Subject: Soft-legged walking robot for gait research

Hello,

We are a small workshop that builds experimental robots to order for university laboratories. Several groups have asked for an untethered six-legged walker with soft, air-driven legs. They study how much of a gait can come from the legs themselves, so we want as few separately controlled drives as possible, and no motors, bearings or wiring in the legs. We expect to build about two a year.

It walks on flat, dry laboratory floors at 15 to 30 °C. Ready to walk, it may weigh 850 g at most, for the force plate it crosses. With everything at full travel, hoses and wires included, it must stay within 420 mm long, 270 mm wide and 250 mm high.

Off the floor, each foot should run round a loop at least 50 mm long and 15 mm high, in 5 s or less. We need 15 minutes of walking per charge, and charging without tools. The legs are filmed from the side, so please don't hide them.

The laboratories fill, vent and measure air lines through luer-lock fittings to ISO 80369-7, and program with the six-pin AVR plug. The driving pressure should be logged on board. One switch must cut the power to everything that moves, and a hung program must not burst a leg. Legs will wear out, so a student must be able to change one with hand tools.

This is a middle-priced product: cost matters, but repeatable motion matters more.

Regards

# The design

**What six soft legs have to do**

Three legs stand while three swing. At 745 g the robot weighs 7.3 N, so a standing leg carries about 2.4 N. The corner legs take about 2.6 N, because the feet are not evenly placed round the middle. With the body 30 mm ahead of or behind its feet, at the end of a swing, and 6 mm more from the racks, one corner leg takes 7.3 N × 36 / 189 mm = 1.4 N more, 4.0 N in all. Each foot needs two motions, fore and aft and up and down, yet the brief wants few drives and nothing mechanical in the leg.

**Two inputs for six legs**

| Option | At the brief's limits | Result |
|---|---|---|
| Air pump and a valve for each of 12 bellows columns | 12 controlled valves | Too many inputs |
| One syringe pump per leg | Four more 56 g servos: 745 + 224 = 969 g | Over 850 g |
| One syringe for all legs | All six lift together | Cannot walk |
| One syringe per tripod | Two servos, no valves | Chosen |

Each tripod is a closed circuit: pushing the plunger lengthens its legs, and drawing it shortens them.

**A leg that makes its own loop**

A leg has two columns of bellows side by side, 16.5 mm apart. Air enters one column at the top and reaches the rest through silicone tubes of 0.65 mm bore. The narrow tubes hold it back, so the inlet column moves first and the leg bends. The other column follows and the leg straightens at its new length. One pump stroke out and back therefore gives a loop.

I expect about 4 degrees a layer each way. Eight layers of 13.3 mm give a summed lever of 426 mm, so the foot swings 0.07 × 426 = 30 mm each way, about 60 mm in all. Seven layers would give 46 mm, short of the 50 mm asked. Each layer changes height by an estimated 2.2 mm between -0.19 and +0.10 bar, so the foot lifts 8 × 2.2 = 18 mm.

The bellows' sides fold in at the waist while the ends fold out. The outline measures 49, 51 and 47 mm round at roof, waist and skirt, so the 1 mm wall bends and hardly stretches. Silicone of Shore 45 A, with a modulus of 1.8 MPa, suits this. A printed elastomer of about 20 MPa with the same wall would need some 3 bar, and the servo stalls at 1.4.

Clear pillars beside the top layers stop a leg from folding sideways. By estimate it then bears 4.4 N sideways and 5.2 N fore and aft, against 2.6 N in mid-swing and 4.0 N at its end, where the bent leg is still to be tested; if it folds, it needs a stiffer silicone, as longer pillars would foul the link tubes.

**Sizing the pump**

The full lift takes about 60 mL per tripod, partly to fill the bellows and partly to compress the air. Even the 15 mm limit needs about 51 mL, so a 50 mL syringe is too small. A 100 mL one, with 32 mm bore and 124 mm travel, uses 75 mm of its stroke.

- **Force:** 0.55 bar on 804 mm² is 44 N. With 10 N of seal drag the plunger needs 54 N.
- **Torque:** 54 N × 14.8 mm = 0.80 N m before gear losses. The servo stalls at 1.8 N m. I estimate 0.32 N m rms over a cycle, against 0.6 N m continuous.
- **Pinion:** 18 teeth on a 29.6 mm pitch circle turn the 75 mm stroke into 290 degrees, inside the servo's 300. Below 28.6 mm it would not fit.
- **Speed:** 97 rpm gives 150 mm/s unloaded. I expect about 0.7 s per stroke; with two pauses of 1.3 s the cycle is 4 s.
- **Rack:** its 28 × 4.6 mm back sees 54 N × 14.6 mm / 101 mm³, about 8 MPa in a push and 18 MPa at stall, where PLA bears about 50. The pinion's teeth see 54 / (8 × 1.64 × 0.31) = 13 MPa, and 30 at stall; their sharp roots must be rounded.
- **Bearings:** the servo's own bushes carry the pinion, whose tooth load is 54 / cos 20° = 57 N, and 129 N at stall. The servo's side-load limit must still be asked of its maker; if it is lower, the pinion needs an outer bearing.

Limit switches trip 7 mm before each stop, which is 46 ms at full speed.

**Two pumps, one set of parts**

The pumps point opposite ways, each the other turned half round. Facing the same way, with a servo on each side, they would need mirrored racks. The price is that both racks move the same way at once: two moving masses of about 63 g over 75 mm shift the centre of mass 13 mm. The standing tripod reaches about 65 mm each way at the middle, against 30 mm of swing and 6 mm from the racks, so the robot does not tip.

The servos lie in a tub below the deck, and the syringes above them in a cradle with a cap. The battery hangs lowest, in a cage 40 mm above the floor.

**Materials and processes for two robots a year**

| Piece | Material | Process | What it asks of the shape |
|---|---|---|---|
| Deck, cage, cradle, cap, tray | PLA | Filament printing | A flat face for the bed; heat-set inserts or captive nuts where screws need thread |
| Racks, dogs, pinions | PLA | Filament printing | Tooth outlines lie in the plane of the layers |
| Leg adapters, tilt washers | PLA | Printed in 0.1 mm layers | Flat top face down |
| Bellows pairs, lids, feet, root lids | Silicone | Cast in printed moulds | Open skirts, so that pairs peel off their cores |
| Side pillars | Acrylic, clear | Laser-cut | Flat, 3 mm |
| Controller | FR4 | Etched, placed, soldered | 61 mm square |

Hard tooling makes no sense for 96 bellows pairs a year. Eight printed moulds, still to be drawn, cast one leg's pairs at a time.

Servos, syringes, switches, needles, luers, tees, a cross, hose, sensors, data logger and battery are bought.

**Air lines and wiring**

Each nozzle's luer lock is the place to fill, vent and close its circuit, with the plunger at 28 mL. A 2 × 3.2 mm hose runs to tees in the cage, and from there to a 20 gauge needle at each leg. Judged from its servo's load alone, a circuit's pressure would be uncertain by about 0.12 bar (10 N of seal drag on 804 mm²), so each circuit has an absolute pressure sensor. One stands on the cage's floor. The other hangs under a bridge across the tub, and a barbed cross in place of a tee feeds it.

A data logger on the serial header writes both pressures to a memory card. At 50 two-byte readings a second from each sensor, 15 minutes make 2 × 2 × 50 × 900 = 180 kB, far more than the few kilobytes of the processor's working memory.

The 11.1 V, 450 mAh pack feeds the servos through a 5 A fuse and the main switch, both on the board. Two stalled servos draw 4.4 A. The servo wires pass down outside the frame.

**Assembly and changing a leg**

One sensor is screwed under the deck's bridge. The cage with its tees and the other sensor goes under the deck, then come the servos, battery and legs. The cradle with racks and switches follows, then syringes, cap, board, logger and hoses. Each leg hangs on four nylon M4 bolts, driven from above into captive nuts, and its needle pulls off a luer.

A rack passes over the inner bolts of each corner leg. On two of these legs it is enough to run that pump fully in. On the other two, under the nozzle ends, a syringe lies there as well: the pump is run fully out, then the cap comes off and the syringe is lifted out.

**Check against the brief**

- **Few drives, plain legs:** met; two servos, and no motor, bearing or wire in a leg.
- **Mass, 850 g:** met, 745 g.
- **Size, 420 × 270 × 250 mm:** met; 370 mm with both plungers out, about 230 mm over the link tubes, and under 230 mm high with the legs at full length.
- **Foot loop, 50 × 15 mm:** to be tested; about 60 × 18 mm estimated.
- **Cycle, 5 s:** to be tested; 4 s planned.
- **15 minutes' walking:** to be tested. About 0.4 A per servo (0.32 / 1.8 × 2.2 A) and 0.1 A for the board give 0.45 Ah / 0.9 A = 30 minutes.
- **Charging without tools:** met; the connector parts outside the cage and the balance plug draws out on its lead.
- **Legs in view:** met; the pillars are clear.
- **Luer locks and AVR plug:** met; each nozzle has a luer lock, where a gauge goes in with a luer tee, and the board has the six-pin header.
- **Pressure logging:** met; each circuit has a sensor, and the logger on the serial header keeps both records on its card.
- **One switch:** met; it cuts both servos.
- **Hung program:** to be tested. The air shut in should limit a circuit to about 0.8 bar. If a leg can't bear that, each circuit needs a relief valve.
- **Leg change:** met with hand tools, but slower on two legs.
- **Dry floor, 15 to 30 °C:** to be tested. PLA softens at about 55 °C, but the servos heat the deck and cradle; if their cases come near that on a 15-minute walk, these need a more heat-resistant plastic. The air shut in can change by 0.05 bar over 15 °C (15 / 288 of 1 bar), so the circuits are vented and closed afresh when the room's temperature has changed.
- **Repeatable motion:** not shown; the servos place the plungers, but the feet's spread from loop to loop must be measured.
- **Cost:** not costed; to be priced before release.

The weak spots are the many glued joints, any of which can leak, and legs that report no position. Each leg must be leak-tested before it is fitted. If both plungers are drawn past about 74 mL, the legs go slack and the robot sits down on its cage, and on one leg's hose, which loops under the cage: the software must bar this, and the hose must be led higher. Polarity is guarded only by the battery connector's shape; the board still needs a diode against reversal.

design.py (build123d, millimetres) builds the pieces and their assembly, and ends with product, the parts list, where each made piece names the folder of its shop programs. Its other words: bodies: what moves as one, the first standing still; joins: how the copies of a body hold; joints: a tree, each at 0 in the pose drawn; stops: copies that meet at the end of a range; couples: gears, screws, belts and cables; followers: pushed along until they touch; cables: drawn only; order: each copy with the way it comes from, and how far; show: about six seconds of the product at work; yearly: how many are made in a year; spec: the ratings, loads, sizes and flows of such a product; drives: what moves each axis; balances: it walks, flies, swims or balances. Part 1 of 3:

FILE: design.py
"""Soft-legged hexapod: two servo-driven syringe pumps, each feeding a tripod of valveless bellows legs."""

import math
from collections import namedtuple
from itertools import accumulate

from build123d import *


UP, DOWN = (Align.CENTER, Align.CENTER, Align.MIN), (Align.CENTER, Align.CENTER, Align.MAX)
CUT = Mode.SUBTRACT
LEAD_IN = 0.4
M2_CLEAR, M25_CLEAR, M3_CLEAR, M4_CLEAR = 2.4, 2.9, 3.4, 4.5
SLOT_PLAY = 0.2  # each side, where a piece is pushed into a printed slot
INSERT_M3, INSERT_M25, INSERT_M2 = (4, 4), (3.5, 4), (3, 4)  # heat-set inserts: hole diameter, length

# Deck and servo tub
DECK_TOP, DECK_T = 118, 3
CORNER_X, CORNER_Y, MIDDLE_Y = 87, 38, 85  # leg centres
PAD, PAD_R, ARM_W, ARM_R = 38, 3, 20, 8
BOLT_PITCH = 30
TUB_L, TUB_W, TUB_R, TUB_WALL, TUB_BOTTOM, TUB_FLOOR = 82, 114, 6, 2.4, 89, 2
TUB_WINDOW_L, TUB_END_WINDOW, TUB_WINDOW_Z, WINDOW_R = 60, 84, (94, 113.5), 4
TUB_GAP = 56  # between the two floor strips
SHELF_Y = 50.4  # over each side window the deck runs on inside the wall, as a beam for the middle leg

# Battery cage
CAGE_L, CAGE_W, CAGE_BOTTOM, CAGE_WALL, CAGE_FLOOR = 80, 76, 40, 2.4, 2
CAGE_POST, CAGE_RAIL, CAGE_WINDOW_R = 7, (6, 5), 3  # rails: bottom, top
CAGE_R, BEAD_R, BEAD_H = 1.5, 2.2, 4  # a bead at each lower corner
CAGE_SCREW, CAGE_LUG, CAGE_SCREW_WAY, TUB_BOSS = (34, 32), 10.5, 6.4, (9, 5)  # screwed from below
SADDLES, STRAP_SLOT = ((-10, 7), (19, 15)), (11, 2.2)  # each saddle's x and width
FLOOR_WINDOW = (50, 13, 25)  # length, width, y
BATTERY, BATTERY_Z, BATTERY_R = (58, 31, 17), 57, 2.5
CELLS, CELL_SEAM = 3, (0.8, 0.4)  # the wrap sinks in between the cells: width, depth
TAPE_X, TAPE_W, TAPE_T = SADDLES[0][0], 12, 0.2  # the taped part of the pack lies on the first saddle
STRAP_X, STRAP_W, STRAP_T, STRAP_DROP = SADDLES[1][0], 10, 1.2, 3  # the strap runs this far under the pack

# Bus servo of the AX-18A pattern: M2 flange holes 8 x 27, four M2 on a 16 circle in the horn
SERVO_L, SERVO_W, SERVO_T, SERVO_NOSE, SERVO_WAIST, SERVO_FLANGE = 50, 32, 32, 11.5, 24.7, 4
SERVO_PITCH, SERVO_ROWS, SERVO_FIRST_HOLE = 8, 27, 6.5
SERVO_BACK, SERVO_FRONT, SERVO_RAISED = 3, 2, 21
HORN_D, HORN_FACE, HORN_BOSS, HORN_PCD, HORN_THREAD = 22, 37, 8, 16, 4.5
SERVO_SOCKET = (20, 3, 6)  # along the case, off its middle, deep
SERVO_X = -SERVO_FIRST_HOLE - 1.5 * SERVO_PITCH  # the flange holes are centred on the frame
SERVO_Z = 111
FLANGE_SCREW_X = 1.5 * SERVO_PITCH

# Upper frame: cradle and cap
FRAME_L, FRAME_W, FRAME_BOTTOM, FRAME_TOP = 71, 100, 128.5, 180
END_WALL, POST, RAIL_H, RAIL_W, SPLIT_GAP = 8, 5, 4.4, 5, 2
TAB_T, TAB_L, TAB_BOTTOM = 3, (42, 31), 121.7
CHEEK_T, SEAT_L, SILL_W = 2.2, 32, 12  # the cradle's two sills tie its end walls against the syringes' thrust
GUIDE_X, GUIDE_WALL, GUIDE_PLAY, SIDE_PLAY = (32, 39), 2.5, 0.3, 0.2  # rack guides
GUIDE_FLOOR, TOOTH_ROOM = 2, (0.4, 1)  # the teeth pass free: room beside and under them
CAP_SCREWS = [(-32, 1.5), (32, -1.5)]  # each beside a barrel's flange
CAP_SCREW_L, CAP_SCREW_BORE, KEY_WAY = 20, 5, 3.4  # the key passes beside the board
SERVO_Y = -FRAME_W / 2 + TAB_T  # the near servo's back flange

# Rack and pinion
TEETH, PITCH_D, PRESSURE_ANGLE, BACKLASH, FACE = 18, 29.6, 20, 0.3, 10.5  # face width
MODULE = PITCH_D / TEETH
TOOTH_PITCH = math.pi * MODULE
PINION_GRIP, HORN_RECESS = 4, 1.5  # under the screw heads; over the horn's rim
RACK_L, RACK_TOP, FIRST_GAP, GAPS = 242, 132.5, 25, 42
RACK_W, RACK_FACE, RUNNER, ROOT_R = 28, 8, 1.6, 0.5  # the back reaches out under the syringe's axis, and slides on each side of the teeth
RACK_INNER = SERVO_Y + HORN_FACE - HORN_RECESS + FACE  # the near rack's inner side, flush with the pinion
RACK_OUTER = RACK_INNER - RACK_W
TEETH_Y = (RACK_INNER - RUNNER - RACK_FACE, RACK_INNER - RUNNER)
PITCH_Z = SERVO_Z + PITCH_D / 2
RACK_BOTTOM, RUNNER_Z = PITCH_Z - MODULE, PITCH_Z + 1.25 * MODULE
UPRIGHT_T, UPRIGHT_W, UPRIGHT_TOP, GUSSET_H, GUSSET_R = 8.5, 47, 168, 11, 15
THUMB_GRIP, THUMB_ROCK = 6.5, 0.6  # the slot grips the thumb plate over this height, at the stem's lowest rib, and lets it rock
RACK_IN, STROKE = -61, 124  # the upright's back with the syringe empty; 100 mL
RACK_AT = {"near": -127, "far": -67}
# The gusset and the dog are the rack's two cams, under the edge of its back: a 30 degree ramp works a limit switch, and 7 mm later the nose meets the guide
CAM_RAMP = (4.5, 2.6)
GUSSET_END = -GUIDE_X[1] - RACK_IN
DOG_L, DOG_KEY, DOG_NOSE = 14, 8, GUIDE_X[1] - RACK_IN + STROKE  # its key lies in a notch of the back
DOG_X, DOG_SCREW_Z, DOG_GRIP = FIRST_GAP + (GAPS - 2.5) * TOOTH_PITCH, 129.5, 4  # its screw lies over a tooth

# Syringe, 100 mL, with a luer lock to ISO 80369-7
SYRINGE_Y, SYRINGE_Z = 25, 154  # spacing across the body
BARREL_D, BORE_D, BARREL_MOUTH, ZERO_MARK, CONE_H = 35, 32, -33, 117, 6
GRIP_L, GRIP_W, GRIP_TIP, GRIP_T = 43, 39, 16, 2  # the barrel's finger flange lies across, in the end wall
LUER_TIP, LUER_D, LUER_L, LUER_TAPER, COLLAR_END = 135, 4, 7.5, 0.06, 133
TICKS, TICK_W, TICK_DEPTH, TICK_START, TICK_SWEEP = 50, 0.9, 0.5, -126, (67, 31)  # long and short
PISTON_L, PISTON_SQUEEZE = 12, 0.2
THUMB_D, THUMB_T, THUMB_X, STEM_W, STEM_RIB = 41, 2, 3.6, 25, 1.6
COLLAR_RINGS, COLLAR_PITCH, RING_W = 3, 2.5, 0.8
PISTON_X = ZERO_MARK - RACK_IN  # its front edge, from the upright's back

# Limit switches, 20 x 10 with a roller lever
SWITCH_HX = -8.6  # lever's hinge along x
SWITCH_HY = 7.6  # lever's hinge above the mounting holes
SWITCH_REACH = 16  # lever's length from its hinge
SWITCH_LIFT = 12.5  # lever's slope at rest
SWITCH_WIDE = 3.6  # lever width
SWITCH_ROLLER = 4.8  # roller diameter, 0 for a plain lever
SWITCH_RISE = 3.4  # roller's axis above the lever
SWITCH_L = 19.8  # case length
SWITCH_H = 10.2  # case height
SWITCH_T = 6.4  # case thickness
SWITCH_BELOW = 2.9  # mounting holes above the case's foot
SWITCH_PITCH = 9.5  # between the mounting holes
SWITCH_HOLE = 2.35  # mounting hole
SWITCH_PX = -2.5  # plunger from the middle, along x
SWITCH_PD = 2  # plunger diameter
SWITCH_TX = [-8, 0.8, 8]  # terminals along x
SWITCH_TERM_W = 3.2  # terminal width
SWITCH_TERM_L = 6.4  # terminal length
SWITCH_TERM_T = 0.5  # terminal thickness
SWITCH_EYE = 1.6  # hole in the terminal, 0 for none
SWITCH_TAGS, LEVER_HINGE = dict(zip(("COM", "NO", "NC"), SWITCH_TX)), (SWITCH_HX, SWITCH_HY)
SWITCH_TRIPS, SWITCH_SOLID = 14.78, 13.96  # the roller's top above the holes
SWITCH_PRESSED = (SWITCH_TRIPS + SWITCH_SOLID) / 2  # the rack's side play leaves a cam between 14.17 and 14.62
LEVER_PRESS, LEVER_STOP = 9, 10.5  # degrees from rest
SWITCH_X, SWITCH_Y = 42, RACK_OUTER - SWITCH_PRESSED  # the lever points away from the frame
LEDGE = (51.5, 48.5)  # how far it reaches in x and y; its inner edge guides the rack right over the roller
SWITCH_ADJUST, NUT_CHANNEL = 1, (4.2, 2)  # each switch is set in slots, toward the cam or away

# Leg
LAYERS, LAYER_PITCH, LEG_W, LEG_D, COLUMN = 8, 13.3, 30, 20, 16.5
LID_T, RIM_W, RIM_H, RIM_R, ROOT_T = 0.8, 13.5, 2, 2, 1.4
RIM_TOP = (12.8, 16.6)  # a rim is bevelled all round
SOLE, SOLE_R = 1.2, 0.8  # the foot is this much thicker than a lid
BELLOWS_H = LAYER_PITCH - LID_T
# The sides fold in at the waist as far as the ends fold out, so a bellows works by bending its walls, not by stretching them
ROOF, WAIST, SKIRT = (12, 14, 1.2), (6.5, 20, 0.8), (11, 14, 1.2)  # width, depth, corner facet
WAIST_Z, WEB_T = 6.2, 0.6
BELLOWS_WALL, ROOF_T = 1, 1  # the room inside is 10 x 12 at the roof, and 4.5 x 18 at the waist
GLUE_GAP, SOFT_LEAD_IN = 0.1, 0.3  # each side of a skirt or a key
SPIGOT_H, KEY = 1.2, (4.5, 8, 0.6)  # a lid's spigot stands inside the skirt, and the next roof's key nests under it
PORT_Z, PORT_BOSS, PORT_FACE, PORT_DEPTH = 3, 3.4, 11, 7.5  # a nipple's face, and the shoulder on which its tube ends, from the leg's middle plane
PORT_D, PORT_BORE, PORT_SHOULDER = 1.8, 1.2, 0.7
TUBE_D, TUBE_BORE, TUBE_STRAIGHT, INLET_STRAIGHT = 1.7, 0.65, 6.6, 4.3  # 22 AWG silicone sleeve, 0.55 m a leg
STUD_GRID, STUD_D, STUD_HEAD = (11, 10, 3, 2), 4, (5.6, 1.2)
ADAPTER, ADAPTER_R, ADAPTER_T = 41, 4, 1.6
NUT_AF, NUT_H, SEAT_D, SEAT_H, NUT_POCKET = 7, 3.2, 9.8, 0.6, 1.8  # each nut is pushed into a hexagonal pocket
PILLAR_W, PILLAR_L, PILLAR_T, PILLAR_TAB, PILLAR_PLAY = 6, 40, 3, (4, 2.6), 0.3
PILLAR_STRAIGHT, PILLAR_R = 28, 1.2  # the tip tapers, so that the link tubes swing past it
SOCKET_H, SOCKET_WALL = 4, 1.6  # round the top of each pillar
PILLAR_Y = LEG_D / 2 + PILLAR_PLAY + PILLAR_T / 2
Mount = namedtuple("Mount", "tilt gap")  # the adapter's angle, and how far its middle lies under the deck
CORNER, SIDE, WASHER_D = Mount(4, 2.9), Mount(5.5, 3.6), 8
WASHER_BAR, PEG_X, PEG_D = (4, 1.2), 7.5, 2.6  # bars join a leg's four tilt washers, and two pegs clock them on its adapter
SWELL = (-2.6, 1.5)  # how far a bellows shrinks and grows from its free height, from -0.3 to +0.55 bar
LIFTED = 0.5  # each layer of the tripod under suction is this much shorter

# heading: the way the leg is splayed, the middle ones outward and back; bends: degrees toward +x at each lid, from the top
Leg = namedtuple("Leg", "name x y mount heading pump bends colour")
LEGS = [
    Leg("near rear", -CORNER_X, -CORNER_Y, CORNER, 180, "near", (-4, -3, -2, -2, -1, 1, 1, 1), "#5b8fd6"),
    Leg("near middle", 0, -MIDDLE_Y, SIDE, -135, "far", (4, 4, 4, 4, 1, -3, -4, -4), "#f79a3e"),
    Leg("near front", CORNER_X, -CORNER_Y, CORNER, 0, "near", (-1, -1, -2, -1, -2, -2, -2, -1), "#2aa7b5"),
    Leg("far rear", -CORNER_X, CORNER_Y, CORNER, 180, "far", (-2, -1, 2, 3, 3, 3, 0, -3), "#d6c04a"),
    Leg("far middle", 0, MIDDLE_Y, SIDE, 135, "near", (1, 0, 0, 0, -1, 0, 0, -1), "#2b2f2c"),
    Leg("far front", CORNER_X, CORNER_Y, CORNER, 0, "far", (3, 4, 2, -1, -3, -3, -2, -2), "#c970c4"),
]

# Air lines: 3/32 inch barbs, 20 gauge needles
HOSE_D, HOSE_BORE, BARB_D, BARB_L, BARB_BORE = 3.2, 2, 2.4, 6.5, 1.3
TEE_ARM, TEE_STEP, TEE_Y, WRAP_D = 3.5, 22, 25, 6.4  # the tees' places
TEE_Z = {"near": 50, "far": 63}
HUB_L, HUB_D, CANNULA_D, CANNULA_BORE, CANNULA_L = 15, 6.4, 0.9, 0.6, 6.35
MALE_FLANGE, FEMALE_END = 1.5, 139
SENSOR_AT = (-TEE_STEP, -TEE_Y + TEE_STEP - TEE_ARM)  # the root of its barb
SENSOR_BOARD, SENSOR_HOLES, SENSOR_Z = (16, 20, 1.6), (5, 12), 45
FAR_SENSOR_AT, SENSOR_BRIDGE = (0, 7.5), (16, 4)  # the far circuit's sensor hangs under a bridge across the tub's gap: width, thickness
SENSOR_COURSE = [(0, 21.8, 80.8)]
# each leg's needle: the hub's nose, the way the hub points, and the inlet tube's course from the leg
NEEDLES = [
    ((-97, -13, 92), (0, 0, -1), [(-96, -17, 105)]),
    ((-26, -64, 106), (-1, 0, 0), [(-11, -65.5, 106)]),
    ((94, -13, 89), (0, 0, -1), [(83, -18, 106), (91, -14, 102)]),
    ((-84, 13, 90), (5, -5, -6), [(-94, 20, 104)]),
    ((14, 59, 81), (0, 0, -1), [(-6, 66, 104), (7, 61, 97)]),
    ((80, 13, 79), (0, 0, -1), [(79, 17, 103), (80, 13, 94)]),
]
# the course of each leg's hose from its needle to its tee, clear of the link tubes' swing; no hose bends tighter than three diameters' radius
BRANCH_COURSE = [
    [(-94, -12, 61), (-74, -10, 55), (-63, -16, 53), (-45, -23, 50.5)],
    [(-57, -61, 104), (-60, -54, 99), (-38, -45, 83), (-13, -41, 73), (8, -24, 77), (23, -1, 80), (30, 17, 78), (29, 24, 70), (19, 26, 63)],
    [(91, -13, 58), (83, -13, 49), (66, -15, 44), (51, -21, 47)],
    [(-61, -1, 69), (-47, 15, 65)],
    [(13, 55, 49), (10, 47, 46), (9, 24, 54), (1.5, 8, 50)],
    [(75, 13, 44), (60, 14, 31), (49, 20, 25), (34, 25, 24), (13, 25, 29), (2, 25, 42)],
]
SUPPLY_COURSE = {
    "near": [(155, -25, 158), (158, -27, 169), (146, -35, 181), (128, -41, 186), (108, -47, 180), (97, -49, 170), (83, -52, 148), (60, -61, 115), (48, -62, 99), (37, -58, 80), (29, -50, 63), (24, -43, 52)],
    "far": [(-155, 26, 155), (-160, 29, 159), (-157, 40, 171), (-138, 42, 175), (-115, 49, 169), (-94, 56, 144), (-76, 61, 116), (-66, 61, 100), (-46, 57, 72), (-28, 47, 63)],
}

# Controller of the ArbotiX-M pattern, in its tray
BOARD, BOARD_T, BOARD_R, BOARD_HOLES, BOARD_HOLE_D = 61, 1.6, 2, (26.5, 17), 3.2
TRAY_WALL, TRAY_T, TRAY_BLOCK, TRAY_H, TRAY_PLAY, BOARD_BOSS = 2, 1, 7, 4.2, 0.3, 8
TRAY_OPENING = (FRAME_L - 2 * END_WALL, 59)
BOARD_Z = FRAME_TOP + TRAY_T
BOARD_TOP = BOARD_Z + BOARD_T
PIN_PITCH, PIN, PIN_HOLE, PIN_ABOVE, PIN_BELOW, HEADER_H = 2.54, 0.64, 1, 6, 3, 2.5  # 0.1 inch headers
PORT_PITCH, PORT_BODY, PORT_FLOOR, PORT_PLUG = 2.5, (10.5, 5.5, 5.9), 1.2, (8.9, 3.9, 8)  # SPOX servo ports
JUMPER_H, CONTACT_GRIP = 14, 0.04
LOGGER, LOGGER_SOCKET = (15.2, 19, 1.6), 8.5  # its board, and the height of its socket
TERMINAL_PITCH, TERMINAL_BODY, TERMINAL_ENTRY, TERMINAL_HOLE = 5, (10, 7.6, 10), 3.5, 1.3
POWER_PITCH, POWER_BODY, POWER_TRAVEL, POWER_HOLE = 4.7, (12.7, 6.9, 6), 4, 1.6
# places on the board: x, y, angle
HEADERS_AT = [(-17.5, -25.5, 0), (4, -25.5, 0), (23.5, 0, 90)]  # ports B, C and A
PORTS_AT = [(-12.5, -17, 0), (-12.5, -10, 0), (18.5, -23, 90)]
ISP_AT, SERIAL_AT, TERMINAL_AT, POWER_AT = (25, -25.5, 90), (17, 26.5, 0), (-15, 25.5, 0), (-1, 25, 0)
SERVO_WIRE, POWER_WIRE, SIGNAL_WIRE = 1.4, 1.7, 0.9
XT30, XT30_PITCH, XT30_Z = (8, 10, 5.2), 5, 75  # one half of the battery's connector; it parts at this height, outside the cage
TIE_W, TIE_T, TIE_HEAD = 2.5, 1, (4.6, 3.6)
BALANCE_PLUG, BALANCE_X, BALANCE_WIRE, BALANCE_RIB = (7.6, 4, 12.4), -21, 1, 0.8


def block(x, y, z, mode=Mode.ADD):
    """A box between two limits on each axis."""
    with Locations((sum(x) / 2, sum(y) / 2, sum(z) / 2)):
        Box(abs(x[1] - x[0]), abs(y[1] - y[0]), abs(z[1] - z[0]), mode=mode)


def about(half, middle=0):
    return middle - half, middle + half


def corners(x, y):
    return [(i * x, j * y) for i in (-1, 1) for j in (-1, 1)]


def turned(points):
    """The section of a round piece, as (radius, z)."""
    with BuildSketch(Plane.XZ) as section:
        Polygon(*points, align=None)
    return section.sketch


def aim(origin, way):
    return Plane(origin=origin, z_dir=way).location


def spot(place, x=0, y=0, z=0):
    return (place * Pos(x, y, z)).position


def way(place, x=0, y=0, z=0):
    return spot(place, x, y, z) - place.position


# ---------------------------------------------------------------- backpack

def make_deck():
    under = DECK_TOP - DECK_T
    with BuildPart() as deck:
        with BuildSketch(Plane.XY.offset(under)) as plan:
            Rectangle(TUB_L, TUB_W)
            Rectangle(PAD, 2 * MIDDLE_Y + PAD)
            with Locations(*corners(CORNER_X, CORNER_Y)):
                Rectangle(PAD, PAD)
            with GridLocations(0, TUB_W - ARM_W, 1, 2):
                Rectangle(2 * CORNER_X, ARM_W)
            fillet([v for v in plan.vertices() if abs(abs(v.Y) - TUB_W / 2 + ARM_W) < 0.01], ARM_R)
            fillet([v for v in plan.vertices() if abs(abs(v.Y) - TUB_W / 2) < 0.01 and abs(v.X) < PAD], ARM_R)
            fillet([v for v in plan.vertices() if abs(v.X) > CORNER_X or abs(v.Y) > MIDDLE_Y], PAD_R)
            with Locations(*[(leg.x, leg.y) for leg in LEGS]):
                with GridLocations(BOLT_PITCH, BOLT_PITCH, 2, 2):
                    Circle(M4_CLEAR / 2, mode=CUT)
        extrude(amount=DECK_T)
        with BuildSketch(Plane.XY.offset(TUB_BOTTOM)):
            RectangleRounded(TUB_L, TUB_W, TUB_R)
        extrude(amount=under - TUB_BOTTOM)
        with BuildSketch(Plane.XY.offset(TUB_BOTTOM + TUB_FLOOR)):
            RectangleRounded(TUB_L - 2 * TUB_WALL, TUB_W - 2 * TUB_WALL, TUB_R - TUB_WALL)
        extrude(amount=DECK_TOP, mode=CUT)
        block(about(TUB_L / 2 - TUB_WALL), about(TUB_GAP / 2), (TUB_BOTTOM, under), CUT)
        for plane, length, reach in ((Plane.XZ, TUB_WINDOW_L, TUB_W), (Plane.YZ, TUB_END_WINDOW, TUB_L)):
            with BuildSketch(plane):
                with Locations((0, sum(TUB_WINDOW_Z) / 2)):
                    RectangleRounded(length, TUB_WINDOW_Z[1] - TUB_WINDOW_Z[0], WINDOW_R)
            extrude(amount=reach, both=True, mode=CUT)
        for side in (-1, 1):
            block(about(TUB_L / 2 - TUB_WALL), (side * SHELF_Y, side * (TUB_W / 2 - TUB_WALL)), (TUB_WINDOW_Z[1], DECK_TOP))
        for side in (-1, 1):  # a lug and a step take each servo's lower flange
            lug = about(FLANGE_SCREW_X + SERVO_PITCH / 2)
            block(lug, (side * FRAME_W / 2, -side * SERVO_Y), (TUB_BOTTOM, 2 * SERVO_Z - TAB_BOTTOM))
            block(lug, (-side * SERVO_Y, side * TUB_GAP / 2), (TUB_BOTTOM, SERVO_Z - SERVO_W / 2))
        block(about(SENSOR_BRIDGE[0] / 2), about(TUB_GAP / 2 + 1), (TUB_BOTTOM, TUB_BOTTOM + SENSOR_BRIDGE[1]))  # carries the far circuit's sensor
        with Locations(*[(x, y, TUB_BOTTOM) for x, y in FAR_SENSOR_SCREWS]):
            Cylinder(INSERT_M2[0] / 2, SENSOR_BRIDGE[1], align=UP, mode=CUT)
        with BuildSketch(Plane.XZ):
            with Locations((0, SERVO_Z - SERVO_ROWS / 2)):
                with GridLocations(2 * FLANGE_SCREW_X, 0, 2, 1):
                    Circle(M2_CLEAR / 2)
        extrude(amount=FRAME_W / 2, both=True, mode=CUT)
        with Locations(*[(x, y, TUB_BOTTOM) for x, y in corners(*CAGE_SCREW)]):
            Cylinder(TUB_BOSS[0] / 2, TUB_BOSS[1], align=UP)
            Cylinder(INSERT_M3[0] / 2, TUB_BOSS[1], align=UP, mode=CUT)
    return deck.part


SENSOR_SCREWS = [(SENSOR_AT[0] + side * SENSOR_HOLES[0], SENSOR_AT[1] + SENSOR_HOLES[1]) for side in (-1, 1)]
FAR_SENSOR_SCREWS = [(FAR_SENSOR_AT[0] + side * SENSOR_HOLES[0], FAR_SENSOR_AT[1] - SENSOR_HOLES[1]) for side in (-1, 1)]


def make_cage():
    floor, window = CAGE_BOTTOM + CAGE_FLOOR, (CAGE_BOTTOM + CAGE_RAIL[0], TUB_BOTTOM - CAGE_RAIL[1])
    with BuildPart() as cage:
        with BuildSketch(Plane.XY.offset(CAGE_BOTTOM)):
            RectangleRounded(CAGE_L, CAGE_W, CAGE_R)
        extrude(amount=TUB_BOTTOM - CAGE_BOTTOM)
        with Locations(*[(x, y, CAGE_BOTTOM) for x, y in corners(CAGE_L / 2 - CAGE_R, CAGE_W / 2 - CAGE_R)]):
            add(revolve(turned([(0, 0), (BEAD_R - LEAD_IN, 0), (BEAD_R, LEAD_IN), (BEAD_R, BEAD_H / 2), (CAGE_R - LEAD_IN, BEAD_H), (0, BEAD_H)]), Axis.Z, mode=Mode.PRIVATE))
        block(about(CAGE_L / 2 - CAGE_WALL), about(CAGE_W / 2 - CAGE_WALL), (floor, TUB_BOTTOM), CUT)
        for x, y in corners(1, 1):  # corner lugs for the screws
            block((x * (CAGE_L / 2 - 1), x * (CAGE_L / 2 - CAGE_LUG)), (y * (CAGE_W / 2 - 1), y * (CAGE_W / 2 - CAGE_LUG)), (window[1], TUB_BOTTOM))
        for plane, length in ((Plane.XZ, CAGE_L), (Plane.YZ, CAGE_W)):
            with BuildSketch(plane):
                with Locations((0, sum(window) / 2)):
                    RectangleRounded(length - 2 * CAGE_POST, window[1] - window[0], CAGE_WINDOW_R)
            extrude(amount=CAGE_L, both=True, mode=CUT)
        with Locations(*[(x, y, TUB_BOTTOM) for x, y in corners(*CAGE_SCREW)]):
            Hole(M3_CLEAR / 2, CAGE_RAIL[1])
        with BuildSketch(Plane.XY.offset(CAGE_BOTTOM)):
            with Locations(*corners(*CAGE_SCREW)):
                Circle(CAGE_SCREW_WAY / 2)
            with GridLocations(0, 2 * FLOOR_WINDOW[2], 1, 2):
                RectangleRounded(*FLOOR_WINDOW[:2], CAGE_WINDOW_R)
        extrude(amount=CAGE_FLOOR, mode=CUT)
        for (x, width), top in zip(SADDLES, (BATTERY_Z - TAPE_T, BATTERY_Z)):  # the battery's shelf; the pack slides in through the end window
            block(about(width / 2, x), about(BATTERY[1] / 2), (floor, top))
        block(about(STRAP_SLOT[0] / 2, STRAP_X), about(BATTERY[1] / 2), (BATTERY_Z - STRAP_DROP - STRAP_SLOT[1], BATTERY_Z - STRAP_DROP), CUT)
        with Locations(*[(x, y, SENSOR_Z) for x, y in SENSOR_SCREWS]):
            Cylinder(INSERT_M2[0], SENSOR_Z - floor, align=DOWN)
            Hole(INSERT_M2[0] / 2, SENSOR_Z - CAGE_BOTTOM)
    return cage.part


def frame_half(z):
    """The two end walls of cradle or cap, between two heights, with the posts of the side windows."""
    for side in (-1, 1):
        block((side * FRAME_L / 2, side * (FRAME_L / 2 - END_WALL)), about(FRAME_W / 2 - TAB_T), z)
        block((side * FRAME_L / 2, side * (FRAME_L / 2 - POST)), about(FRAME_W / 2), z)


def barrel_seats():
    """Behind each barrel's mouth the end wall closes round the stem and guides it: the upright ribs in a slot, the level ones in the gap under the cap."""
    for turn in (1, -1):
        with Locations(aim((turn * BARREL_MOUTH, -turn * SYRINGE_Y, SYRINGE_Z), (turn, 0, 0))):
            Cylinder(BARREL_D / 2, FRAME_L, align=UP, mode=CUT)
        with BuildSketch(Plane.YZ.offset(turn * BARREL_MOUTH)) as slot:
            with Locations((-turn * SYRINGE_Y, SYRINGE_Z)):
                Rectangle(STEM_RIB + 2 * GUIDE_PLAY, STEM_W + 4 * GUIDE_PLAY)
                RegularPolygon(STEM_RIB / 2 + GUIDE_PLAY + SPLIT_GAP / 2 + LEAD_IN, 4)
        extrude(slot.sketch, END_WALL, dir=(-turn, 0, 0), mode=CUT)


def grip_outline(play=0):
    """The barrel's finger flange, its ears along y."""
    with BuildSketch() as outline:
        Circle(GRIP_W / 2 + play)
        RectangleRounded(GRIP_TIP + 2 * play, GRIP_L + 2 * play, 3)
        with BuildLine():
            Polyline((GRIP_TIP / 2 + play, GRIP_L / 2 - 2), (GRIP_W / 2 - 2, 8), (GRIP_W / 2 - 2, -8), (GRIP_TIP / 2 + play, 2 - GRIP_L / 2),
                     (-GRIP_TIP / 2 - play, 2 - GRIP_L / 2), (2 - GRIP_W / 2, -8), (2 - GRIP_W / 2, 8), (-GRIP_TIP / 2 - play, GRIP_L / 2 - 2), close=True)
        make_face()
    return outline.sketch


def grip_slots():
    for side in (-1, 1):
        plane = Plane((-side * (BARREL_MOUTH + GRIP_T / 2), side * SYRINGE_Y, SYRINGE_Z), (0, 0, 1), (1, 0, 0))
        extrude(plane * grip_outline(GUIDE_PLAY), GRIP_T / 2 + SLOT_PLAY, both=True, mode=CUT)


SWITCH_SCREWS = [(x, SWITCH_Y) for middle in about(SWITCH_X) for x in about(SWITCH_PITCH / 2, middle)]
SWITCH_NUT_Z = FRAME_BOTTOM + RAIL_H - NUT_CHANNEL[1]


def make_cradle():
    top, rail = SYRINGE_Z - SPLIT_GAP / 2, (FRAME_BOTTOM, FRAME_BOTTOM + RAIL_H)
    back_y, back_z = (RACK_OUTER - SIDE_PLAY, RACK_INNER + SIDE_PLAY), (RUNNER_Z - GUIDE_PLAY, RACK_TOP + GUIDE_PLAY)
    teeth_y, teeth_z = (TEETH_Y[0] - TOOTH_ROOM[0], TEETH_Y[1] + TOOTH_ROOM[0]), (RACK_BOTTOM - TOOTH_ROOM[1], RUNNER_Z)
    with BuildPart() as cradle:
        frame_half((FRAME_BOTTOM, top))
        for turn in (1, -1):  # the near pump's half, then the same turned about the middle
            span = lambda a, b: (turn * a, turn * b)
            block(about(FRAME_L / 2), span(-FRAME_W / 2, SILL_W - FRAME_W / 2), rail)
            with BuildSketch(Plane.XZ.offset(turn * (FRAME_W - TAB_T) / 2)) as tab:
                Polygon((-TAB_L[0] / 2, FRAME_BOTTOM), (-TAB_L[1] / 2, TAB_BOTTOM), (TAB_L[1] / 2, TAB_BOTTOM), (TAB_L[0] / 2, FRAME_BOTTOM), align=None)
                fillet(tab.vertices().group_by(Axis.Y)[0], 3)
                with Locations((0, SERVO_Z + SERVO_ROWS / 2)):
                    with GridLocations(SERVO_PITCH, 0, 4, 1):
                        Circle(M2_CLEAR / 2, mode=CUT)
            extrude(amount=TAB_T / 2, both=True)
            block(about(SEAT_L / 2), span(SERVO_Y, RAIL_W - FRAME_W / 2), (SERVO_Z + SERVO_W / 2, FRAME_BOTTOM))  # seat on the servo
            cheek = SERVO_Y + SERVO_T + SLOT_PLAY  # runs from guide to guide under the rack, and takes the servo's front flange
            block(about(GUIDE_X[0]), span(cheek, cheek + CHEEK_T), (SERVO_Z + HORN_D / 2 + 0.5, back_z[0] - GUIDE_PLAY))
            block(span(*GUIDE_X), about(GUIDE_WALL - back_y[0]), (teeth_z[0] - GUIDE_FLOOR, back_z[1]))  # guide, and stop for both racks
            for side in (-1, 1):  # a ledge for each limit switch
                block(span(side * FRAME_L / 2, side * LEDGE[0]), span(-LEDGE[1], back_y[0]), rail)
        for turn in (1, -1):
            for y, z in ((back_y, back_z), (teeth_y, teeth_z)):  # a T-slot, whose shoulders carry the back; greased with PTFE
                block(about(GUIDE_X[1]), [turn * v for v in y], z, CUT)
            with Locations(*[Location((x, turn * sum(back_y) / 2, back_z[0]), (0, 45, 0)) for x in about(GUIDE_X[1])]):
                Box(2 * LEAD_IN, back_y[1] - back_y[0], 2 * LEAD_IN, mode=CUT)
            with Locations(*[Location((x, turn * back_y[0], sum(rail) / 2), (0, 0, 45)) for x in about(LEDGE[0])]):
                Box(2 * LEAD_IN, 2 * LEAD_IN, RAIL_H, mode=CUT)
            for x, y in SWITCH_SCREWS:  # channels, open to the side, that keep the nuts from turning
                block(about(NUT_CHANNEL[0] / 2, x), (-turn * FRAME_W / 2, turn * (y + SWITCH_ADJUST + NUT_CHANNEL[0] * 0.6)), (SWITCH_NUT_Z, rail[1]), CUT)
        with BuildSketch(Plane.XY.offset(FRAME_BOTTOM)):
            with Locations(*[(x, turn * y) for turn in (1, -1) for x, y in SWITCH_SCREWS]):
                SlotCenterToCenter(2 * SWITCH_ADJUST, M2_CLEAR, rotation=90)
        extrude(amount=RAIL_H, mode=CUT)
        barrel_seats()
        grip_slots()
        with Locations(*[(x, y, top) for x, y in CAP_SCREWS]):
            Hole(INSERT_M25[0] / 2, INSERT_M25[1] + 2)
    return cradle.part


CAP_SCREW_Z = SYRINGE_Z - SPLIT_GAP / 2 - INSERT_M25[1] + CAP_SCREW_L


def make_cap():
    rail = (FRAME_TOP - RAIL_H, FRAME_TOP)
    with BuildPart() as cap:
        frame_half((SYRINGE_Z + SPLIT_GAP / 2, FRAME_TOP))
        for side in (-1, 1):
            block(about(FRAME_L / 2), (side * FRAME_W / 2, side * (FRAME_W / 2 - RAIL_W)), rail)
            block(about(FRAME_L / 2), (side * TRAY_OPENING[1] / 2, side * (TRAY_OPENING[1] / 2 + RAIL_W)), rail)  # under the tray
        for x, y in corners(*BOARD_HOLES):  # lugs for the board
            block((x, math.copysign(FRAME_L / 2 - END_WALL, x)), about(BOARD_BOSS / 2, y), (rail[0] - 1, FRAME_TOP))
        with Locations(*[(x, y, FRAME_TOP) for x, y in corners(*BOARD_HOLES)]):
            Cylinder(BOARD_BOSS / 2, RAIL_H + 1, align=DOWN)
            Hole(INSERT_M3[0] / 2, RAIL_H + 1)
        barrel_seats()
        grip_slots()
        with Locations(*[(x, y, FRAME_TOP) for x, y in CAP_SCREWS]):
            CounterBoreHole(M25_CLEAR / 2, CAP_SCREW_BORE / 2, FRAME_TOP - CAP_SCREW_Z)
    return cap.part


def make_tray():
    inside = BOARD + 2 * TRAY_PLAY
    outside = inside + 2 * TRAY_WALL
    with BuildPart() as tray:
        with BuildSketch():
            RectangleRounded(outside, outside, 1)
            Rectangle(*TRAY_OPENING, mode=CUT)
            with Locations(*corners(*BOARD_HOLES)):
                Circle(BOARD_BOSS / 2 - 0.5)
                Circle(M3_CLEAR / 2, mode=CUT)
            with Locations(*CAP_SCREWS):
                Circle(KEY_WAY / 2, mode=CUT)
        extrude(amount=TRAY_T)
        with BuildSketch(Plane.XY.offset(TRAY_T)):  # four corner blocks locate the board
            RectangleRounded(outside, outside, 1)
            Rectangle(inside, inside, mode=CUT)
            Rectangle(outside, outside - 2 * TRAY_BLOCK, mode=CUT)
            Rectangle(outside - 2 * TRAY_BLOCK, outside, mode=CUT)
        extrude(amount=TRAY_H - TRAY_T)
    return tray.part


# ---------------------------------------------------------------- pump drive

def make_pinion():
    pitch_r, angle = PITCH_D / 2, math.radians(PRESSURE_ANGLE)
    base, tip, root = pitch_r * math.cos(angle), pitch_r + MODULE, pitch_r - 1.25 * MODULE
    involute = lambda r: math.tan(math.acos(base / r)) - math.acos(base / r)
    half = lambda r: (TOOTH_PITCH - BACKLASH) / 4 / pitch_r + involute(pitch_r) - involute(max(r, base))
    point = lambda r, side: (r * math.cos(half(r)), side * r * math.sin(half(r)))
    radii = [base + (tip - base) * (k / 5) ** 1.5 for k in range(6)]
    with BuildSketch() as tooth:
        with BuildLine():
            for side in (-1, 1):
                Spline(*[point(r, side) for r in radii])
            ThreePointArc(point(tip, -1), (tip, 0), point(tip, 1))
            Polyline(point(base, -1), point(root - 1, -1), point(root - 1, 1), point(base, 1))
        make_face()
    with BuildPart() as pinion:
        with BuildSketch(Plane.XY.offset(-HORN_RECESS)):
            Circle(root)
            with PolarLocations(0, TEETH):
                add(tooth.sketch)
        extrude(amount=FACE)
        Cylinder(HORN_D / 2 + GUIDE_PLAY, HORN_RECESS, align=DOWN, mode=CUT)
        with Locations(Plane.XY.rotated((180, 0, 0))):  # centred on the horn's boss
            CounterSinkHole(HORN_BOSS / 2 + 0.1, HORN_BOSS / 2 + 0.1 + LEAD_IN, counter_sink_angle=90)
        with Locations((0, 0, FACE - HORN_RECESS)):
            with PolarLocations(HORN_PCD / 2, 4):
                CounterBoreHole(M2_CLEAR / 2, 2.2, FACE - HORN_RECESS - PINION_GRIP)
    return pinion.part


def cam_ramp(nose, toward):
    """The corner that a cam's ramp leaves off, in plan; the cam travels toward +x or -x."""
    with BuildSketch() as ramp:
        Polygon((nose, RACK_OUTER), (nose, RACK_OUTER + CAM_RAMP[1]), (nose - toward * CAM_RAMP[0], RACK_OUTER), align=None)
    return ramp.sketch


def make_rack():
    """x = 0 is the back of the upright; y and z are those of the near pump."""
    slope = math.tan(math.radians(PRESSURE_ANGLE))
    half_gap = lambda rise: (TOOTH_PITCH + BACKLASH) / 4 - rise * slope
    ramp = cam_ramp(GUSSET_END, 1)
    with BuildSketch() as gap:
        Polygon(*[(x * half_gap(z * MODULE), z * MODULE) for x, z in ((-1, -1.1), (1, -1.1), (1, 1.25), (-1, 1.25))], align=None)
        fillet(gap.vertices().group_by(Axis.Y)[-1], ROOT_R)
    with BuildPart() as rack:
        with BuildSketch(Plane.XZ.offset(-RACK_INNER)) as side:  # the upright
            with Locations((UPRIGHT_T / 2, (RACK_BOTTOM + UPRIGHT_TOP) / 2)):
                Rectangle(UPRIGHT_T, UPRIGHT_TOP - RACK_BOTTOM)
            fillet(side.vertices().group_by(Axis.X)[0], 2)
        extrude(amount=UPRIGHT_W)
        chamfer(rack.faces().sort_by(Axis.Y)[0].edges(), 0.6)
        with BuildSketch(Plane.XZ.offset(-RACK_INNER)):  # the gusset
            with BuildLine():
                Polyline((GUSSET_END, RACK_TOP), (GUSSET_END, RACK_BOTTOM), (UPRIGHT_T, RACK_BOTTOM), (UPRIGHT_T, RACK_TOP + GUSSET_H))
                RadiusArc((UPRIGHT_T, RACK_TOP + GUSSET_H), (GUSSET_END, RACK_TOP), -GUSSET_R)
            make_face()
        extrude(amount=RACK_W)
        extrude(ramp, RUNNER_Z, dir=(0, 0, 1), mode=CUT)
        block((GUSSET_END, RACK_L), (RACK_OUTER, RACK_INNER), (RUNNER_Z, RACK_TOP))
        chamfer(rack.faces().sort_by(Axis.X)[-1].edges(), LEAD_IN)
        with BuildSketch(Plane.XZ.offset(-TEETH_Y[1])):
            with Locations((GUSSET_END, RACK_BOTTOM)):
                Rectangle(RACK_L - LEAD_IN - GUSSET_END, RUNNER_Z - RACK_BOTTOM, align=Align.MIN)
            with Locations(*[(FIRST_GAP + k * TOOTH_PITCH, PITCH_Z) for k in range(GAPS)]):
                add(gap.sketch, mode=CUT)
        extrude(amount=RACK_FACE)
        for room, relieved in ((SLOT_PLAY, False), (SLOT_PLAY + THUMB_ROCK, True)):  # the thumb plate's slot, open upward
            with BuildSketch(Plane.YZ.offset(THUMB_X - room)):
                with Locations((-SYRINGE_Y, SYRINGE_Z)):
                    Circle(THUMB_D / 2 + SLOT_PLAY)
                    Rectangle(THUMB_D + 2 * SLOT_PLAY, THUMB_D, align=(Align.CENTER, Align.MIN))
                if relieved:
                    with Locations((-SYRINGE_Y, SYRINGE_Z - (STEM_W - THUMB_GRIP) / 2)):
                        Rectangle(UPRIGHT_W, THUMB_GRIP, mode=CUT)
            extrude(amount=THUMB_T + 2 * room, mode=CUT)
        rib, stem = STEM_RIB / 2 + GUIDE_PLAY, STEM_W / 2 + GUIDE_PLAY
        for half, drop in ((stem, rib), (rib, stem)):  # the stem's ribs are keyed in the front wall and the gusset
            block((THUMB_X, GUSSET_END), about(half, -SYRINGE_Y), (SYRINGE_Z - drop, UPRIGHT_TOP), CUT)
        block(about(DOG_KEY / 2 + SLOT_PLAY, DOG_X), (RACK_OUTER, TEETH_Y[0]), (RACK_BOTTOM, RACK_TOP), CUT)  # the dog's notch
        with Locations(aim((DOG_X, TEETH_Y[0], DOG_SCREW_Z), (0, -1, 0))):
            Cylinder(INSERT_M2[0] / 2, INSERT_M2[1] + 2, align=DOWN, mode=CUT)
    return rack.part


def make_dog():
    """The cam at the rack's tip that works the outer limit switch, in the rack's coordinates."""
    ramp = cam_ramp(DOG_NOSE, -1)
    with BuildPart() as dog:
        block(about(DOG_KEY / 2, DOG_X), (RACK_OUTER + SIDE_PLAY, TEETH_Y[0]), (RUNNER_Z - SLOT_PLAY, RACK_TOP))
        chamfer(dog.edges().filter_by(Axis.Z), LEAD_IN)
        block((DOG_NOSE, DOG_NOSE + DOG_L), (RACK_OUTER, TEETH_Y[0]), (RACK_BOTTOM, RUNNER_Z - SLOT_PLAY))
        extrude(ramp, RACK_TOP, dir=(0, 0, 1), mode=CUT)
        with Locations(aim((DOG_X, RACK_OUTER, DOG_SCREW_Z), (0, -1, 0))):
            CounterBoreHole(M2_CLEAR / 2, 2.2, TEETH_Y[0] - RACK_OUTER - DOG_GRIP)
    return dog.part


FLANGE_HOLES = [(SERVO_FIRST_HOLE + k * SERVO_PITCH, y) for k in range(4) for y in about(SERVO_ROWS / 2)]


def make_servo_case():
    """The output turns about z; z = 0 is the back flange."""
    tail = SERVO_L - SERVO_NOSE
    flange = (SERVO_FIRST_HOLE - SERVO_PITCH / 2, SERVO_FIRST_HOLE + 3.5 * SERVO_PITCH)
    with BuildPart() as case:
        block((-SERVO_NOSE, tail), about(SERVO_WAIST / 2), (0, SERVO_T))
        chamfer(case.edges().filter_by(Axis.Z).group_by(Axis.X)[0], 4)
        block(flange, about(SERVO_W / 2), (0, SERVO_FLANGE))
        block(flange, about(SERVO_W / 2), (SERVO_T - SERVO_FLANGE, SERVO_T))
        for k in range(5):  # ribs between the nut pockets
            block(about(0.6, flange[0] + 0.6 + k * (SERVO_PITCH - 0.3)), about(SERVO_W / 2), (0, SERVO_T))
        with BuildSketch(Plane.XY.offset(-SERVO_BACK)):
            with Locations((SERVO_L / 2 - SERVO_NOSE, 0)):
                RectangleRounded(SERVO_L - 1, SERVO_RAISED, 5)
        extrude(amount=SERVO_BACK + SERVO_T + SERVO_FRONT)
        for z in (0, SERVO_T - SERVO_FLANGE):
            with Locations(*[(x, y, z) for x, y in FLANGE_HOLES]):
                Cylinder(1, SERVO_FLANGE, align=UP, mode=CUT)
        with Locations((0, 0, SERVO_T + SERVO_FRONT)):
            CounterBoreHole(3.05, HORN_D / 2 - 1, 3, 14)
        with Locations(*[(SERVO_SOCKET[0], y, -SERVO_BACK) for y in about(SERVO_SOCKET[1])]):
            Box(PORT_PLUG[0] - CONTACT_GRIP, PORT_PLUG[1] - CONTACT_GRIP, SERVO_SOCKET[2], align=UP, mode=CUT)
    return case.part


def make_servo_horn():
    """z = 0 is the face that takes the pinion."""
    front = SERVO_T + SERVO_FRONT - HORN_FACE
    with BuildPart() as horn:
        revolve(turned([(0, 2), (HORN_BOSS / 2 - LEAD_IN, 2), (HORN_BOSS / 2, 2 - LEAD_IN), (HORN_BOSS / 2, 0), (HORN_D / 2, 0), (HORN_D / 2, front + 0.1), (HORN_D / 2 - 1.1, front + 0.1),
                        (HORN_D / 2 - 1.1, front - 2.9), (3, front - 2.9), (3, front - 13), (0, front - 13)]), Axis.Z)
        with PolarLocations(HORN_PCD / 2, 4):
            Cylinder(1, HORN_THREAD, align=DOWN, mode=CUT)
    return horn.part


def make_barrel():
    """Along z, which is the near pump's x; the scale faces -y."""
    r, bore, tip_r = BARREL_D / 2, BORE_D / 2, LUER_D / 2
    nose, luer_root = ZERO_MARK + CONE_H + 1.5, LUER_TIP - 9
    with BuildPart() as barrel:
        extrude(Plane.XY.offset(BARREL_MOUTH) * grip_outline(), GRIP_T)
        Cylinder(bore, 3 * -BARREL_MOUTH, mode=CUT)
        revolve(turned([(bore, BARREL_MOUTH), (r, BARREL_MOUTH), (r, ZERO_MARK + 2), (r - 1, ZERO_MARK + 3), (5, nose), (5, COLLAR_END), (4, COLLAR_END), (4, luer_root),
                        (tip_r + 4.5 * LUER_TAPER, luer_root), (tip_r, LUER_TIP), (1.2, LUER_TIP), (1.2, ZERO_MARK + CONE_H), (bore, ZERO_MARK)]), Axis.Z)
        ticks = []
        for k in range(TICKS + 1):  # a tick every 2 mL, a long one every 10
            with BuildSketch(Plane.XZ.rotated((0, 0, TICK_START)), mode=Mode.PRIVATE) as tick:
                with Locations((r, ZERO_MARK - k * STROKE / TICKS)):
                    Rectangle(2 * TICK_DEPTH, TICK_W)
            ticks.append(revolve(tick.sketch, Axis.Z, TICK_SWEEP[k % 5 > 0], mode=Mode.PRIVATE))
        add(ticks, mode=CUT)
        with BuildSketch(Plane.XZ):
            with Locations(*[(5, COLLAR_END - (k + 0.5) * COLLAR_PITCH) for k in range(COLLAR_RINGS)]):
                Rectangle(RING_W, RING_W)
        revolve(axis=Axis.Z, mode=CUT)
    return barrel.part


def make_plunger():
    """z = 0 is the back of the rack's upright."""
    head = PISTON_X - PISTON_L
    rib = [(STEM_W / 2, THUMB_X + 1), (STEM_W / 2, head - 1)]
    with BuildPart() as plunger:
        with Locations((0, 0, THUMB_X)):
            Cylinder(THUMB_D / 2, THUMB_T, align=UP)
        for plane in (Plane.XZ, Plane.XZ.rotated((0, 0, 90))):
            with BuildSketch(plane):
                Polygon(*rib, *[(-x, z) for x, z in rib[::-1]], align=None)
            extrude(amount=STEM_RIB / 2, both=True)
        revolve(turned([(0, head - 2), (BORE_D / 2 - 0.15, head - 2), (BORE_D / 2 - 0.15, head), (10, head), (10, head + 4), (12.5, head + 4), (12.5, head + 7), (0, head + 12)]), Axis.Z)
    return plunger.part


def make_piston():
    """z = 0 is its front edge."""
    lip, waist, back = BORE_D / 2 + PISTON_SQUEEZE, BORE_D / 2 - 0.8, -PISTON_L
    with BuildPart() as piston:
        revolve(turned([(10, back), (waist, back), (lip, back + 1), (lip, back + 2.5), (waist, back + 3.5), (waist, -3.5), (lip, -2.5), (lip, -1), (BORE_D / 2, 0), (1.2, CONE_H), (0, CONE_H),
                        (0, back + 12), (12.5, back + 7), (12.5, back + 4), (10, back + 4)]), Axis.Z)
    return piston.part


def make_switch_case():
    top = SWITCH_H - SWITCH_BELOW
    with BuildPart() as case:
        with Locations((0, top - SWITCH_H / 2, SWITCH_T / 2)):
            Box(SWITCH_L, SWITCH_H, SWITCH_T)
        chamfer(case.edges().filter_by(Axis.Z), 0.4)
        with Locations((-SWITCH_PITCH / 2, 0, SWITCH_T / 2), (SWITCH_PITCH / 2, 0, SWITCH_T / 2)):
            Cylinder(SWITCH_HOLE / 2, SWITCH_T, mode=Mode.SUBTRACT)
        with Locations((SWITCH_PX, top - 1.4, SWITCH_T / 2)):
            Box(SWITCH_PD + 0.9, 2.8, SWITCH_PD + 0.1, mode=Mode.SUBTRACT)  # the plunger's guide
        with Locations((SWITCH_HX, SWITCH_HY, SWITCH_T / 2)):
            Cylinder(0.65, SWITCH_WIDE + 0.2, mode=Mode.SUBTRACT)  # groove for the lever's hinge
        with BuildSketch(Plane.XY.offset(SWITCH_T - 1.2)):
            with Locations((0, top - SWITCH_H / 2)):
                Rectangle(SWITCH_L, SWITCH_H)
                Rectangle(SWITCH_L - 0.4, SWITCH_H - 0.4, mode=Mode.SUBTRACT)
        extrude(amount=0.15, mode=Mode.SUBTRACT)  # joint of case and cover
    return case.part

def make_switch_lever():
    under = (SWITCH_PX - SWITCH_HX) * math.tan(math.radians(SWITCH_LIFT)) + SWITCH_HY  # the lever's height over the plunger
    foot = SWITCH_H - SWITCH_BELOW - 1
    with BuildPart() as lever:
        with Locations(Location((SWITCH_HX, SWITCH_HY, SWITCH_T / 2), (0, 0, SWITCH_LIFT))):
            Cylinder(0.6, SWITCH_WIDE)  # rolled end, the hinge
            with Locations((SWITCH_REACH / 2, 0, 0)):
                Box(SWITCH_REACH, 0.3, SWITCH_WIDE)
            if SWITCH_ROLLER:
                with Locations((SWITCH_REACH, SWITCH_RISE / 2 + 0.3, SWITCH_WIDE / 2 - 0.15), (SWITCH_REACH, SWITCH_RISE / 2 + 0.3, 0.15 - SWITCH_WIDE / 2)):
                    Box(2, SWITCH_RISE + 0.9, 0.3)  # ears
                with Locations((SWITCH_REACH, SWITCH_RISE, 0)):
                    Cylinder(SWITCH_ROLLER / 2, SWITCH_WIDE - 0.6)
                    Cylinder(0.6, SWITCH_WIDE + 0.4)
        with Locations(Location((SWITCH_PX, (under - 0.1 + foot) / 2, SWITCH_T / 2), (90, 0, 0))):
            Cylinder(SWITCH_PD / 2, under - 0.1 - foot)  # the plunger, which follows the lever
    return lever.part


def make_switch_terminals():
    with BuildPart() as tabs:
        with Locations(*[(x, -SWITCH_BELOW - SWITCH_TERM_L / 2, SWITCH_T / 2) for x in SWITCH_TX]):
            Box(SWITCH_TERM_T, SWITCH_TERM_L, SWITCH_TERM_W)
        if SWITCH_EYE:
            with Locations(*[Location((x, -SWITCH_BELOW - SWITCH_TERM_L + 2.2, SWITCH_T / 2), (0, 90, 0)) for x in SWITCH_TX]):
                Cylinder(SWITCH_EYE / 2, 2, mode=Mode.SUBTRACT)
    return tabs.part


# ---------------------------------------------------------------- leg

def bellows_sections(wall=0):
    """One bellows from roof to skirt, as (z, width, depth, facet); with a wall, the room inside it."""
    rows = [(0, *ROOF), (-WAIST_Z, *WAIST), (RIM_H - BELLOWS_H, *SKIRT), (-BELLOWS_H, *SKIRT)]
    if wall:
        rows[0] = tuple(a + (b - a) * ROOF_T / WAIST_Z for a, b in zip(*rows[:2]))
        rows = [(z, w - 2 * wall, d - 2 * wall, max(c - 0.6 * wall, 0.3)) for z, w, d, c in rows]
    return rows


def faceted(width, depth, facet):
    """A rectangle with its corners cut off."""
    x, y = width / 2, depth / 2
    return (x, facet - y), (x, y - facet), (x - facet, y), (facet - x, y), (-x, y - facet), (-x, facet - y), (facet - x, -y), (x - facet, -y)


def bellows_column(x, wall=0):
    with BuildPart() as column:
        for z, *size in bellows_sections(wall):
            with BuildSketch(Plane.XY.offset(z)):
                with Locations((x, 0)):
                    Polygon(*faceted(*size), align=None)
        loft(ruled=True)
    return column.part


def port_places(y):
    """On the axes of a bellows' two ports, this far from the middle plane, with z pointing out."""
    return [aim((0, face * y, -PORT_Z), (0, face, 0)) for face in (-1, 1)]


def bellows_room():
    """The air in one bellows; each nipple ends just inside the wall."""
    column = bellows_column(0, BELLOWS_WALL)
    with BuildPart() as room:
        add(column)
        with Locations(*port_places(PORT_DEPTH - PORT_SHOULDER)):
            Cylinder(PORT_BOSS / 2, LEG_D / 2, align=UP, mode=CUT)
    return room.part


def make_bellows_pair():
    """One layer: two single-fold bellows, open below; z = 0 is the roof."""
    columns, room = [bellows_column(x) for x in about(COLUMN / 2)], bellows_room()
    with BuildPart() as pair:
        add(columns)
        block(about(COLUMN / 2), about(ROOF[1] / 2 - ROOF[2]), (-WEB_T, 0))
        with GridLocations(COLUMN, 0, 2, 1):
            Box(*KEY, align=UP)
        chamfer(pair.edges().group_by(Axis.Z)[-1], SOFT_LEAD_IN)
        with GridLocations(COLUMN, 0, 2, 1):
            with Locations(*port_places(PORT_FACE)):
                Cylinder(PORT_BOSS / 2, PORT_FACE - PORT_DEPTH, align=DOWN)
                CounterSinkHole(PORT_D / 2, PORT_D / 2 + SOFT_LEAD_IN, PORT_FACE - PORT_DEPTH, 90)
                Cylinder(PORT_BORE / 2, PORT_FACE, align=DOWN, mode=CUT)
            add(room, mode=CUT)
    return pair.part


def key_sockets(z):
    """In a lid's underside, for the keys on the roof below."""
    with BuildPart() as sockets:
        with Locations(*[(x, 0, z) for x in about(COLUMN / 2)]):
            Box(KEY[0] + 2 * GLUE_GAP, KEY[1] + 2 * GLUE_GAP, KEY[2] + GLUE_GAP, align=UP)
    return sockets.part.solids()


def lid(sole=0):
    """Closes both bellows of a layer: each skirt is bonded in a groove between a rim and a spigot. z = 0 is a lid's underside."""
    groove = [size + 2 * GLUE_GAP for size in SKIRT[:2]] + [SKIRT[2]]
    _, width, depth, facet = bellows_sections(BELLOWS_WALL)[-1]
    with BuildPart() as cover:
        with BuildSketch(Plane.XY.offset(-sole)):
            RectangleRounded(LEG_W, LEG_D, RIM_R)
        extrude(amount=sole + LID_T)
        for x in about(COLUMN / 2):
            for z, size in ((LID_T, (RIM_W, LEG_D)), (LID_T + RIM_H, RIM_TOP)):
                with BuildSketch(Plane.XY.offset(z)):
                    with Locations((x, 0)):
                        RectangleRounded(*size, RIM_R)
            loft(ruled=True)
        with BuildSketch(Plane.XY.offset(LID_T)):
            with GridLocations(COLUMN, 0, 2, 1):
                Polygon(*faceted(*groove), align=None)
        extrude(amount=RIM_H, mode=CUT)
        chamfer([edge for top in cover.faces().group_by(Axis.Z)[-1] for edge in top.inner_wires()[0].edges()], SOFT_LEAD_IN)
        with BuildSketch(Plane.XY.offset(LID_T)):
            with GridLocations(COLUMN, 0, 2, 1):
                Polygon(*faceted(width - 2 * GLUE_GAP, depth - 2 * GLUE_GAP, facet + SOFT_LEAD_IN), align=None)
        extrude(amount=SPIGOT_H)
        chamfer(cover.edges().filter_by_position(Axis.Z, *about(0.01, LID_T + SPIGOT_H)).filter_by(Plane.XY), SOFT_LEAD_IN)
        if sole:
            fillet(cover.edges().group_by(Axis.Z)[0], SOLE_R)
        else:
            add(key_sockets(0), mode=CUT)
    return cover.part


def make_lid():
    return lid()


def make_foot():
    return lid(SOLE)


def make_root_lid():
    """The top of the stack, buttoned into the adapter; z = 0 is the adapter's top."""
    with BuildPart() as root:
        with BuildSketch(Plane.XY.offset(-ADAPTER_T)):
            RectangleRounded(LEG_W, LEG_D, RIM_R)
        extrude(amount=-ROOT_T)
        add(key_sockets(-ADAPTER_T - ROOT_T), mode=CUT)
        with GridLocations(*STUD_GRID):
            Cylinder(STUD_D / 2, ADAPTER_T, align=DOWN)
            Cone(STUD_HEAD[0] / 2, STUD_D / 2 - 0.3, STUD_HEAD[1], align=UP)
    return root.part


def splay(mount, heading):
    return Rot(0, 0, heading) * Rot(0, -mount.tilt, 0) * Rot(0, 0, -heading)


BOLTS, PEGS = corners(BOLT_PITCH / 2, BOLT_PITCH / 2), [(PEG_X, y) for y in about(BOLT_PITCH / 2)]


def on_adapter(mount, heading, points):
    """Where upright bolts or pegs pass the top of a splayed adapter."""
    slope = Vector(1, 0, 0).rotate(Axis.Z, heading) * math.tan(math.radians(mount.tilt))
    return [Pos(x, y, slope.dot(Vector(x, y))) for x, y in points]


def adapter(mount, heading):
    bolts, pegs = [[splay(mount, heading).inverse() * place for place in on_adapter(mount, heading, points)] for points in (BOLTS, PEGS)]
    with BuildPart() as plate:
        with BuildSketch():
            RectangleRounded(ADAPTER, ADAPTER, ADAPTER_R)
            with GridLocations(*STUD_GRID):
                Circle(STUD_D / 2, mode=CUT)
            with GridLocations(0, 2 * PILLAR_Y, 1, 2):
                Rectangle(PILLAR_TAB[0] + 2 * SLOT_PLAY, PILLAR_T + 2 * SLOT_PLAY, mode=CUT)
        extrude(amount=-ADAPTER_T)
        with BuildSketch(Plane.XY.offset(-ADAPTER_T)):  # the pillars' sockets, open toward the leg
            pocket = (PILLAR_W + 2 * SLOT_PLAY, 2 * PILLAR_Y + PILLAR_T + 2 * SLOT_PLAY)
            RectangleRounded(*[size + 2 * SOCKET_WALL for size in pocket], 1)
            Rectangle(*pocket, mode=CUT)
            Rectangle(PAD, 2 * PILLAR_Y - PILLAR_T, mode=CUT)
        extrude(amount=-SOCKET_H)
        nuts = [bolt * Pos(0, 0, -ADAPTER_T - SEAT_H) for bolt in bolts]
        with Locations(*[nut * Pos(0, 0, -NUT_POCKET) for nut in nuts]):  # nut seats, square to the bolts
            Cylinder(SEAT_D / 2, NUT_POCKET + SEAT_H + ADAPTER_T / 2, align=UP)
            Cylinder(M4_CLEAR / 2, 4 * ADAPTER_T, align=UP, mode=CUT)
            Cone(NUT_AF / 2 + LEAD_IN, NUT_AF / 2 - LEAD_IN, 2 * LEAD_IN, align=UP, mode=CUT)
        with BuildSketch(*[Plane(nut) for nut in nuts]):
            RegularPolygon(NUT_AF / 2, 6, major_radius=False)
        extrude(amount=-NUT_POCKET, mode=CUT)
        with Locations(*pegs):
            Cylinder(PEG_D / 2 + SLOT_PLAY, 3 * ADAPTER_T, mode=CUT)
    return plate.part


def make_corner_adapter():
    return adapter(CORNER, 0)


def make_near_adapter():
    return adapter(SIDE, LEGS[1].heading)


def make_far_adapter():
    near = make_near_adapter()
    with BuildPart() as plate:
        add(mirror(near, Plane.XZ, mode=Mode.PRIVATE))
    return plate.part


def tilt_washer(mount, heading):
    """A leg's four tilt washers in one piece: flat against the deck at z = 0, bevelled below."""
    face = Plane(Pos(0, 0, -mount.gap) * splay(mount, heading))
    with BuildPart() as washer:
        with Locations(*BOLTS):
            Cylinder(WASHER_D / 2, 2 * mount.gap, align=DOWN)
        split(bisect_by=face, keep=Keep.TOP)
        with BuildSketch():
            Rectangle(BOLT_PITCH + WASHER_BAR[0], BOLT_PITCH + WASHER_BAR[0])
            Rectangle(BOLT_PITCH - WASHER_BAR[0], BOLT_PITCH - WASHER_BAR[0], mode=CUT)
        extrude(amount=-WASHER_BAR[1])
        for peg in on_adapter(mount, heading, PEGS):
            length = mount.gap - peg.position.Z + ADAPTER_T
            with Locations((peg.position.X, peg.position.Y)):
                add(revolve(turned([(0, 0), (PEG_D / 2, 0), (PEG_D / 2, LEAD_IN - length), (PEG_D / 2 - LEAD_IN, -length), (0, -length)]), Axis.Z, mode=Mode.PRIVATE))
        with Locations(*BOLTS):
            Cylinder(M4_CLEAR / 2, 2 * mount.gap, align=DOWN, mode=CUT)
    return washer.part
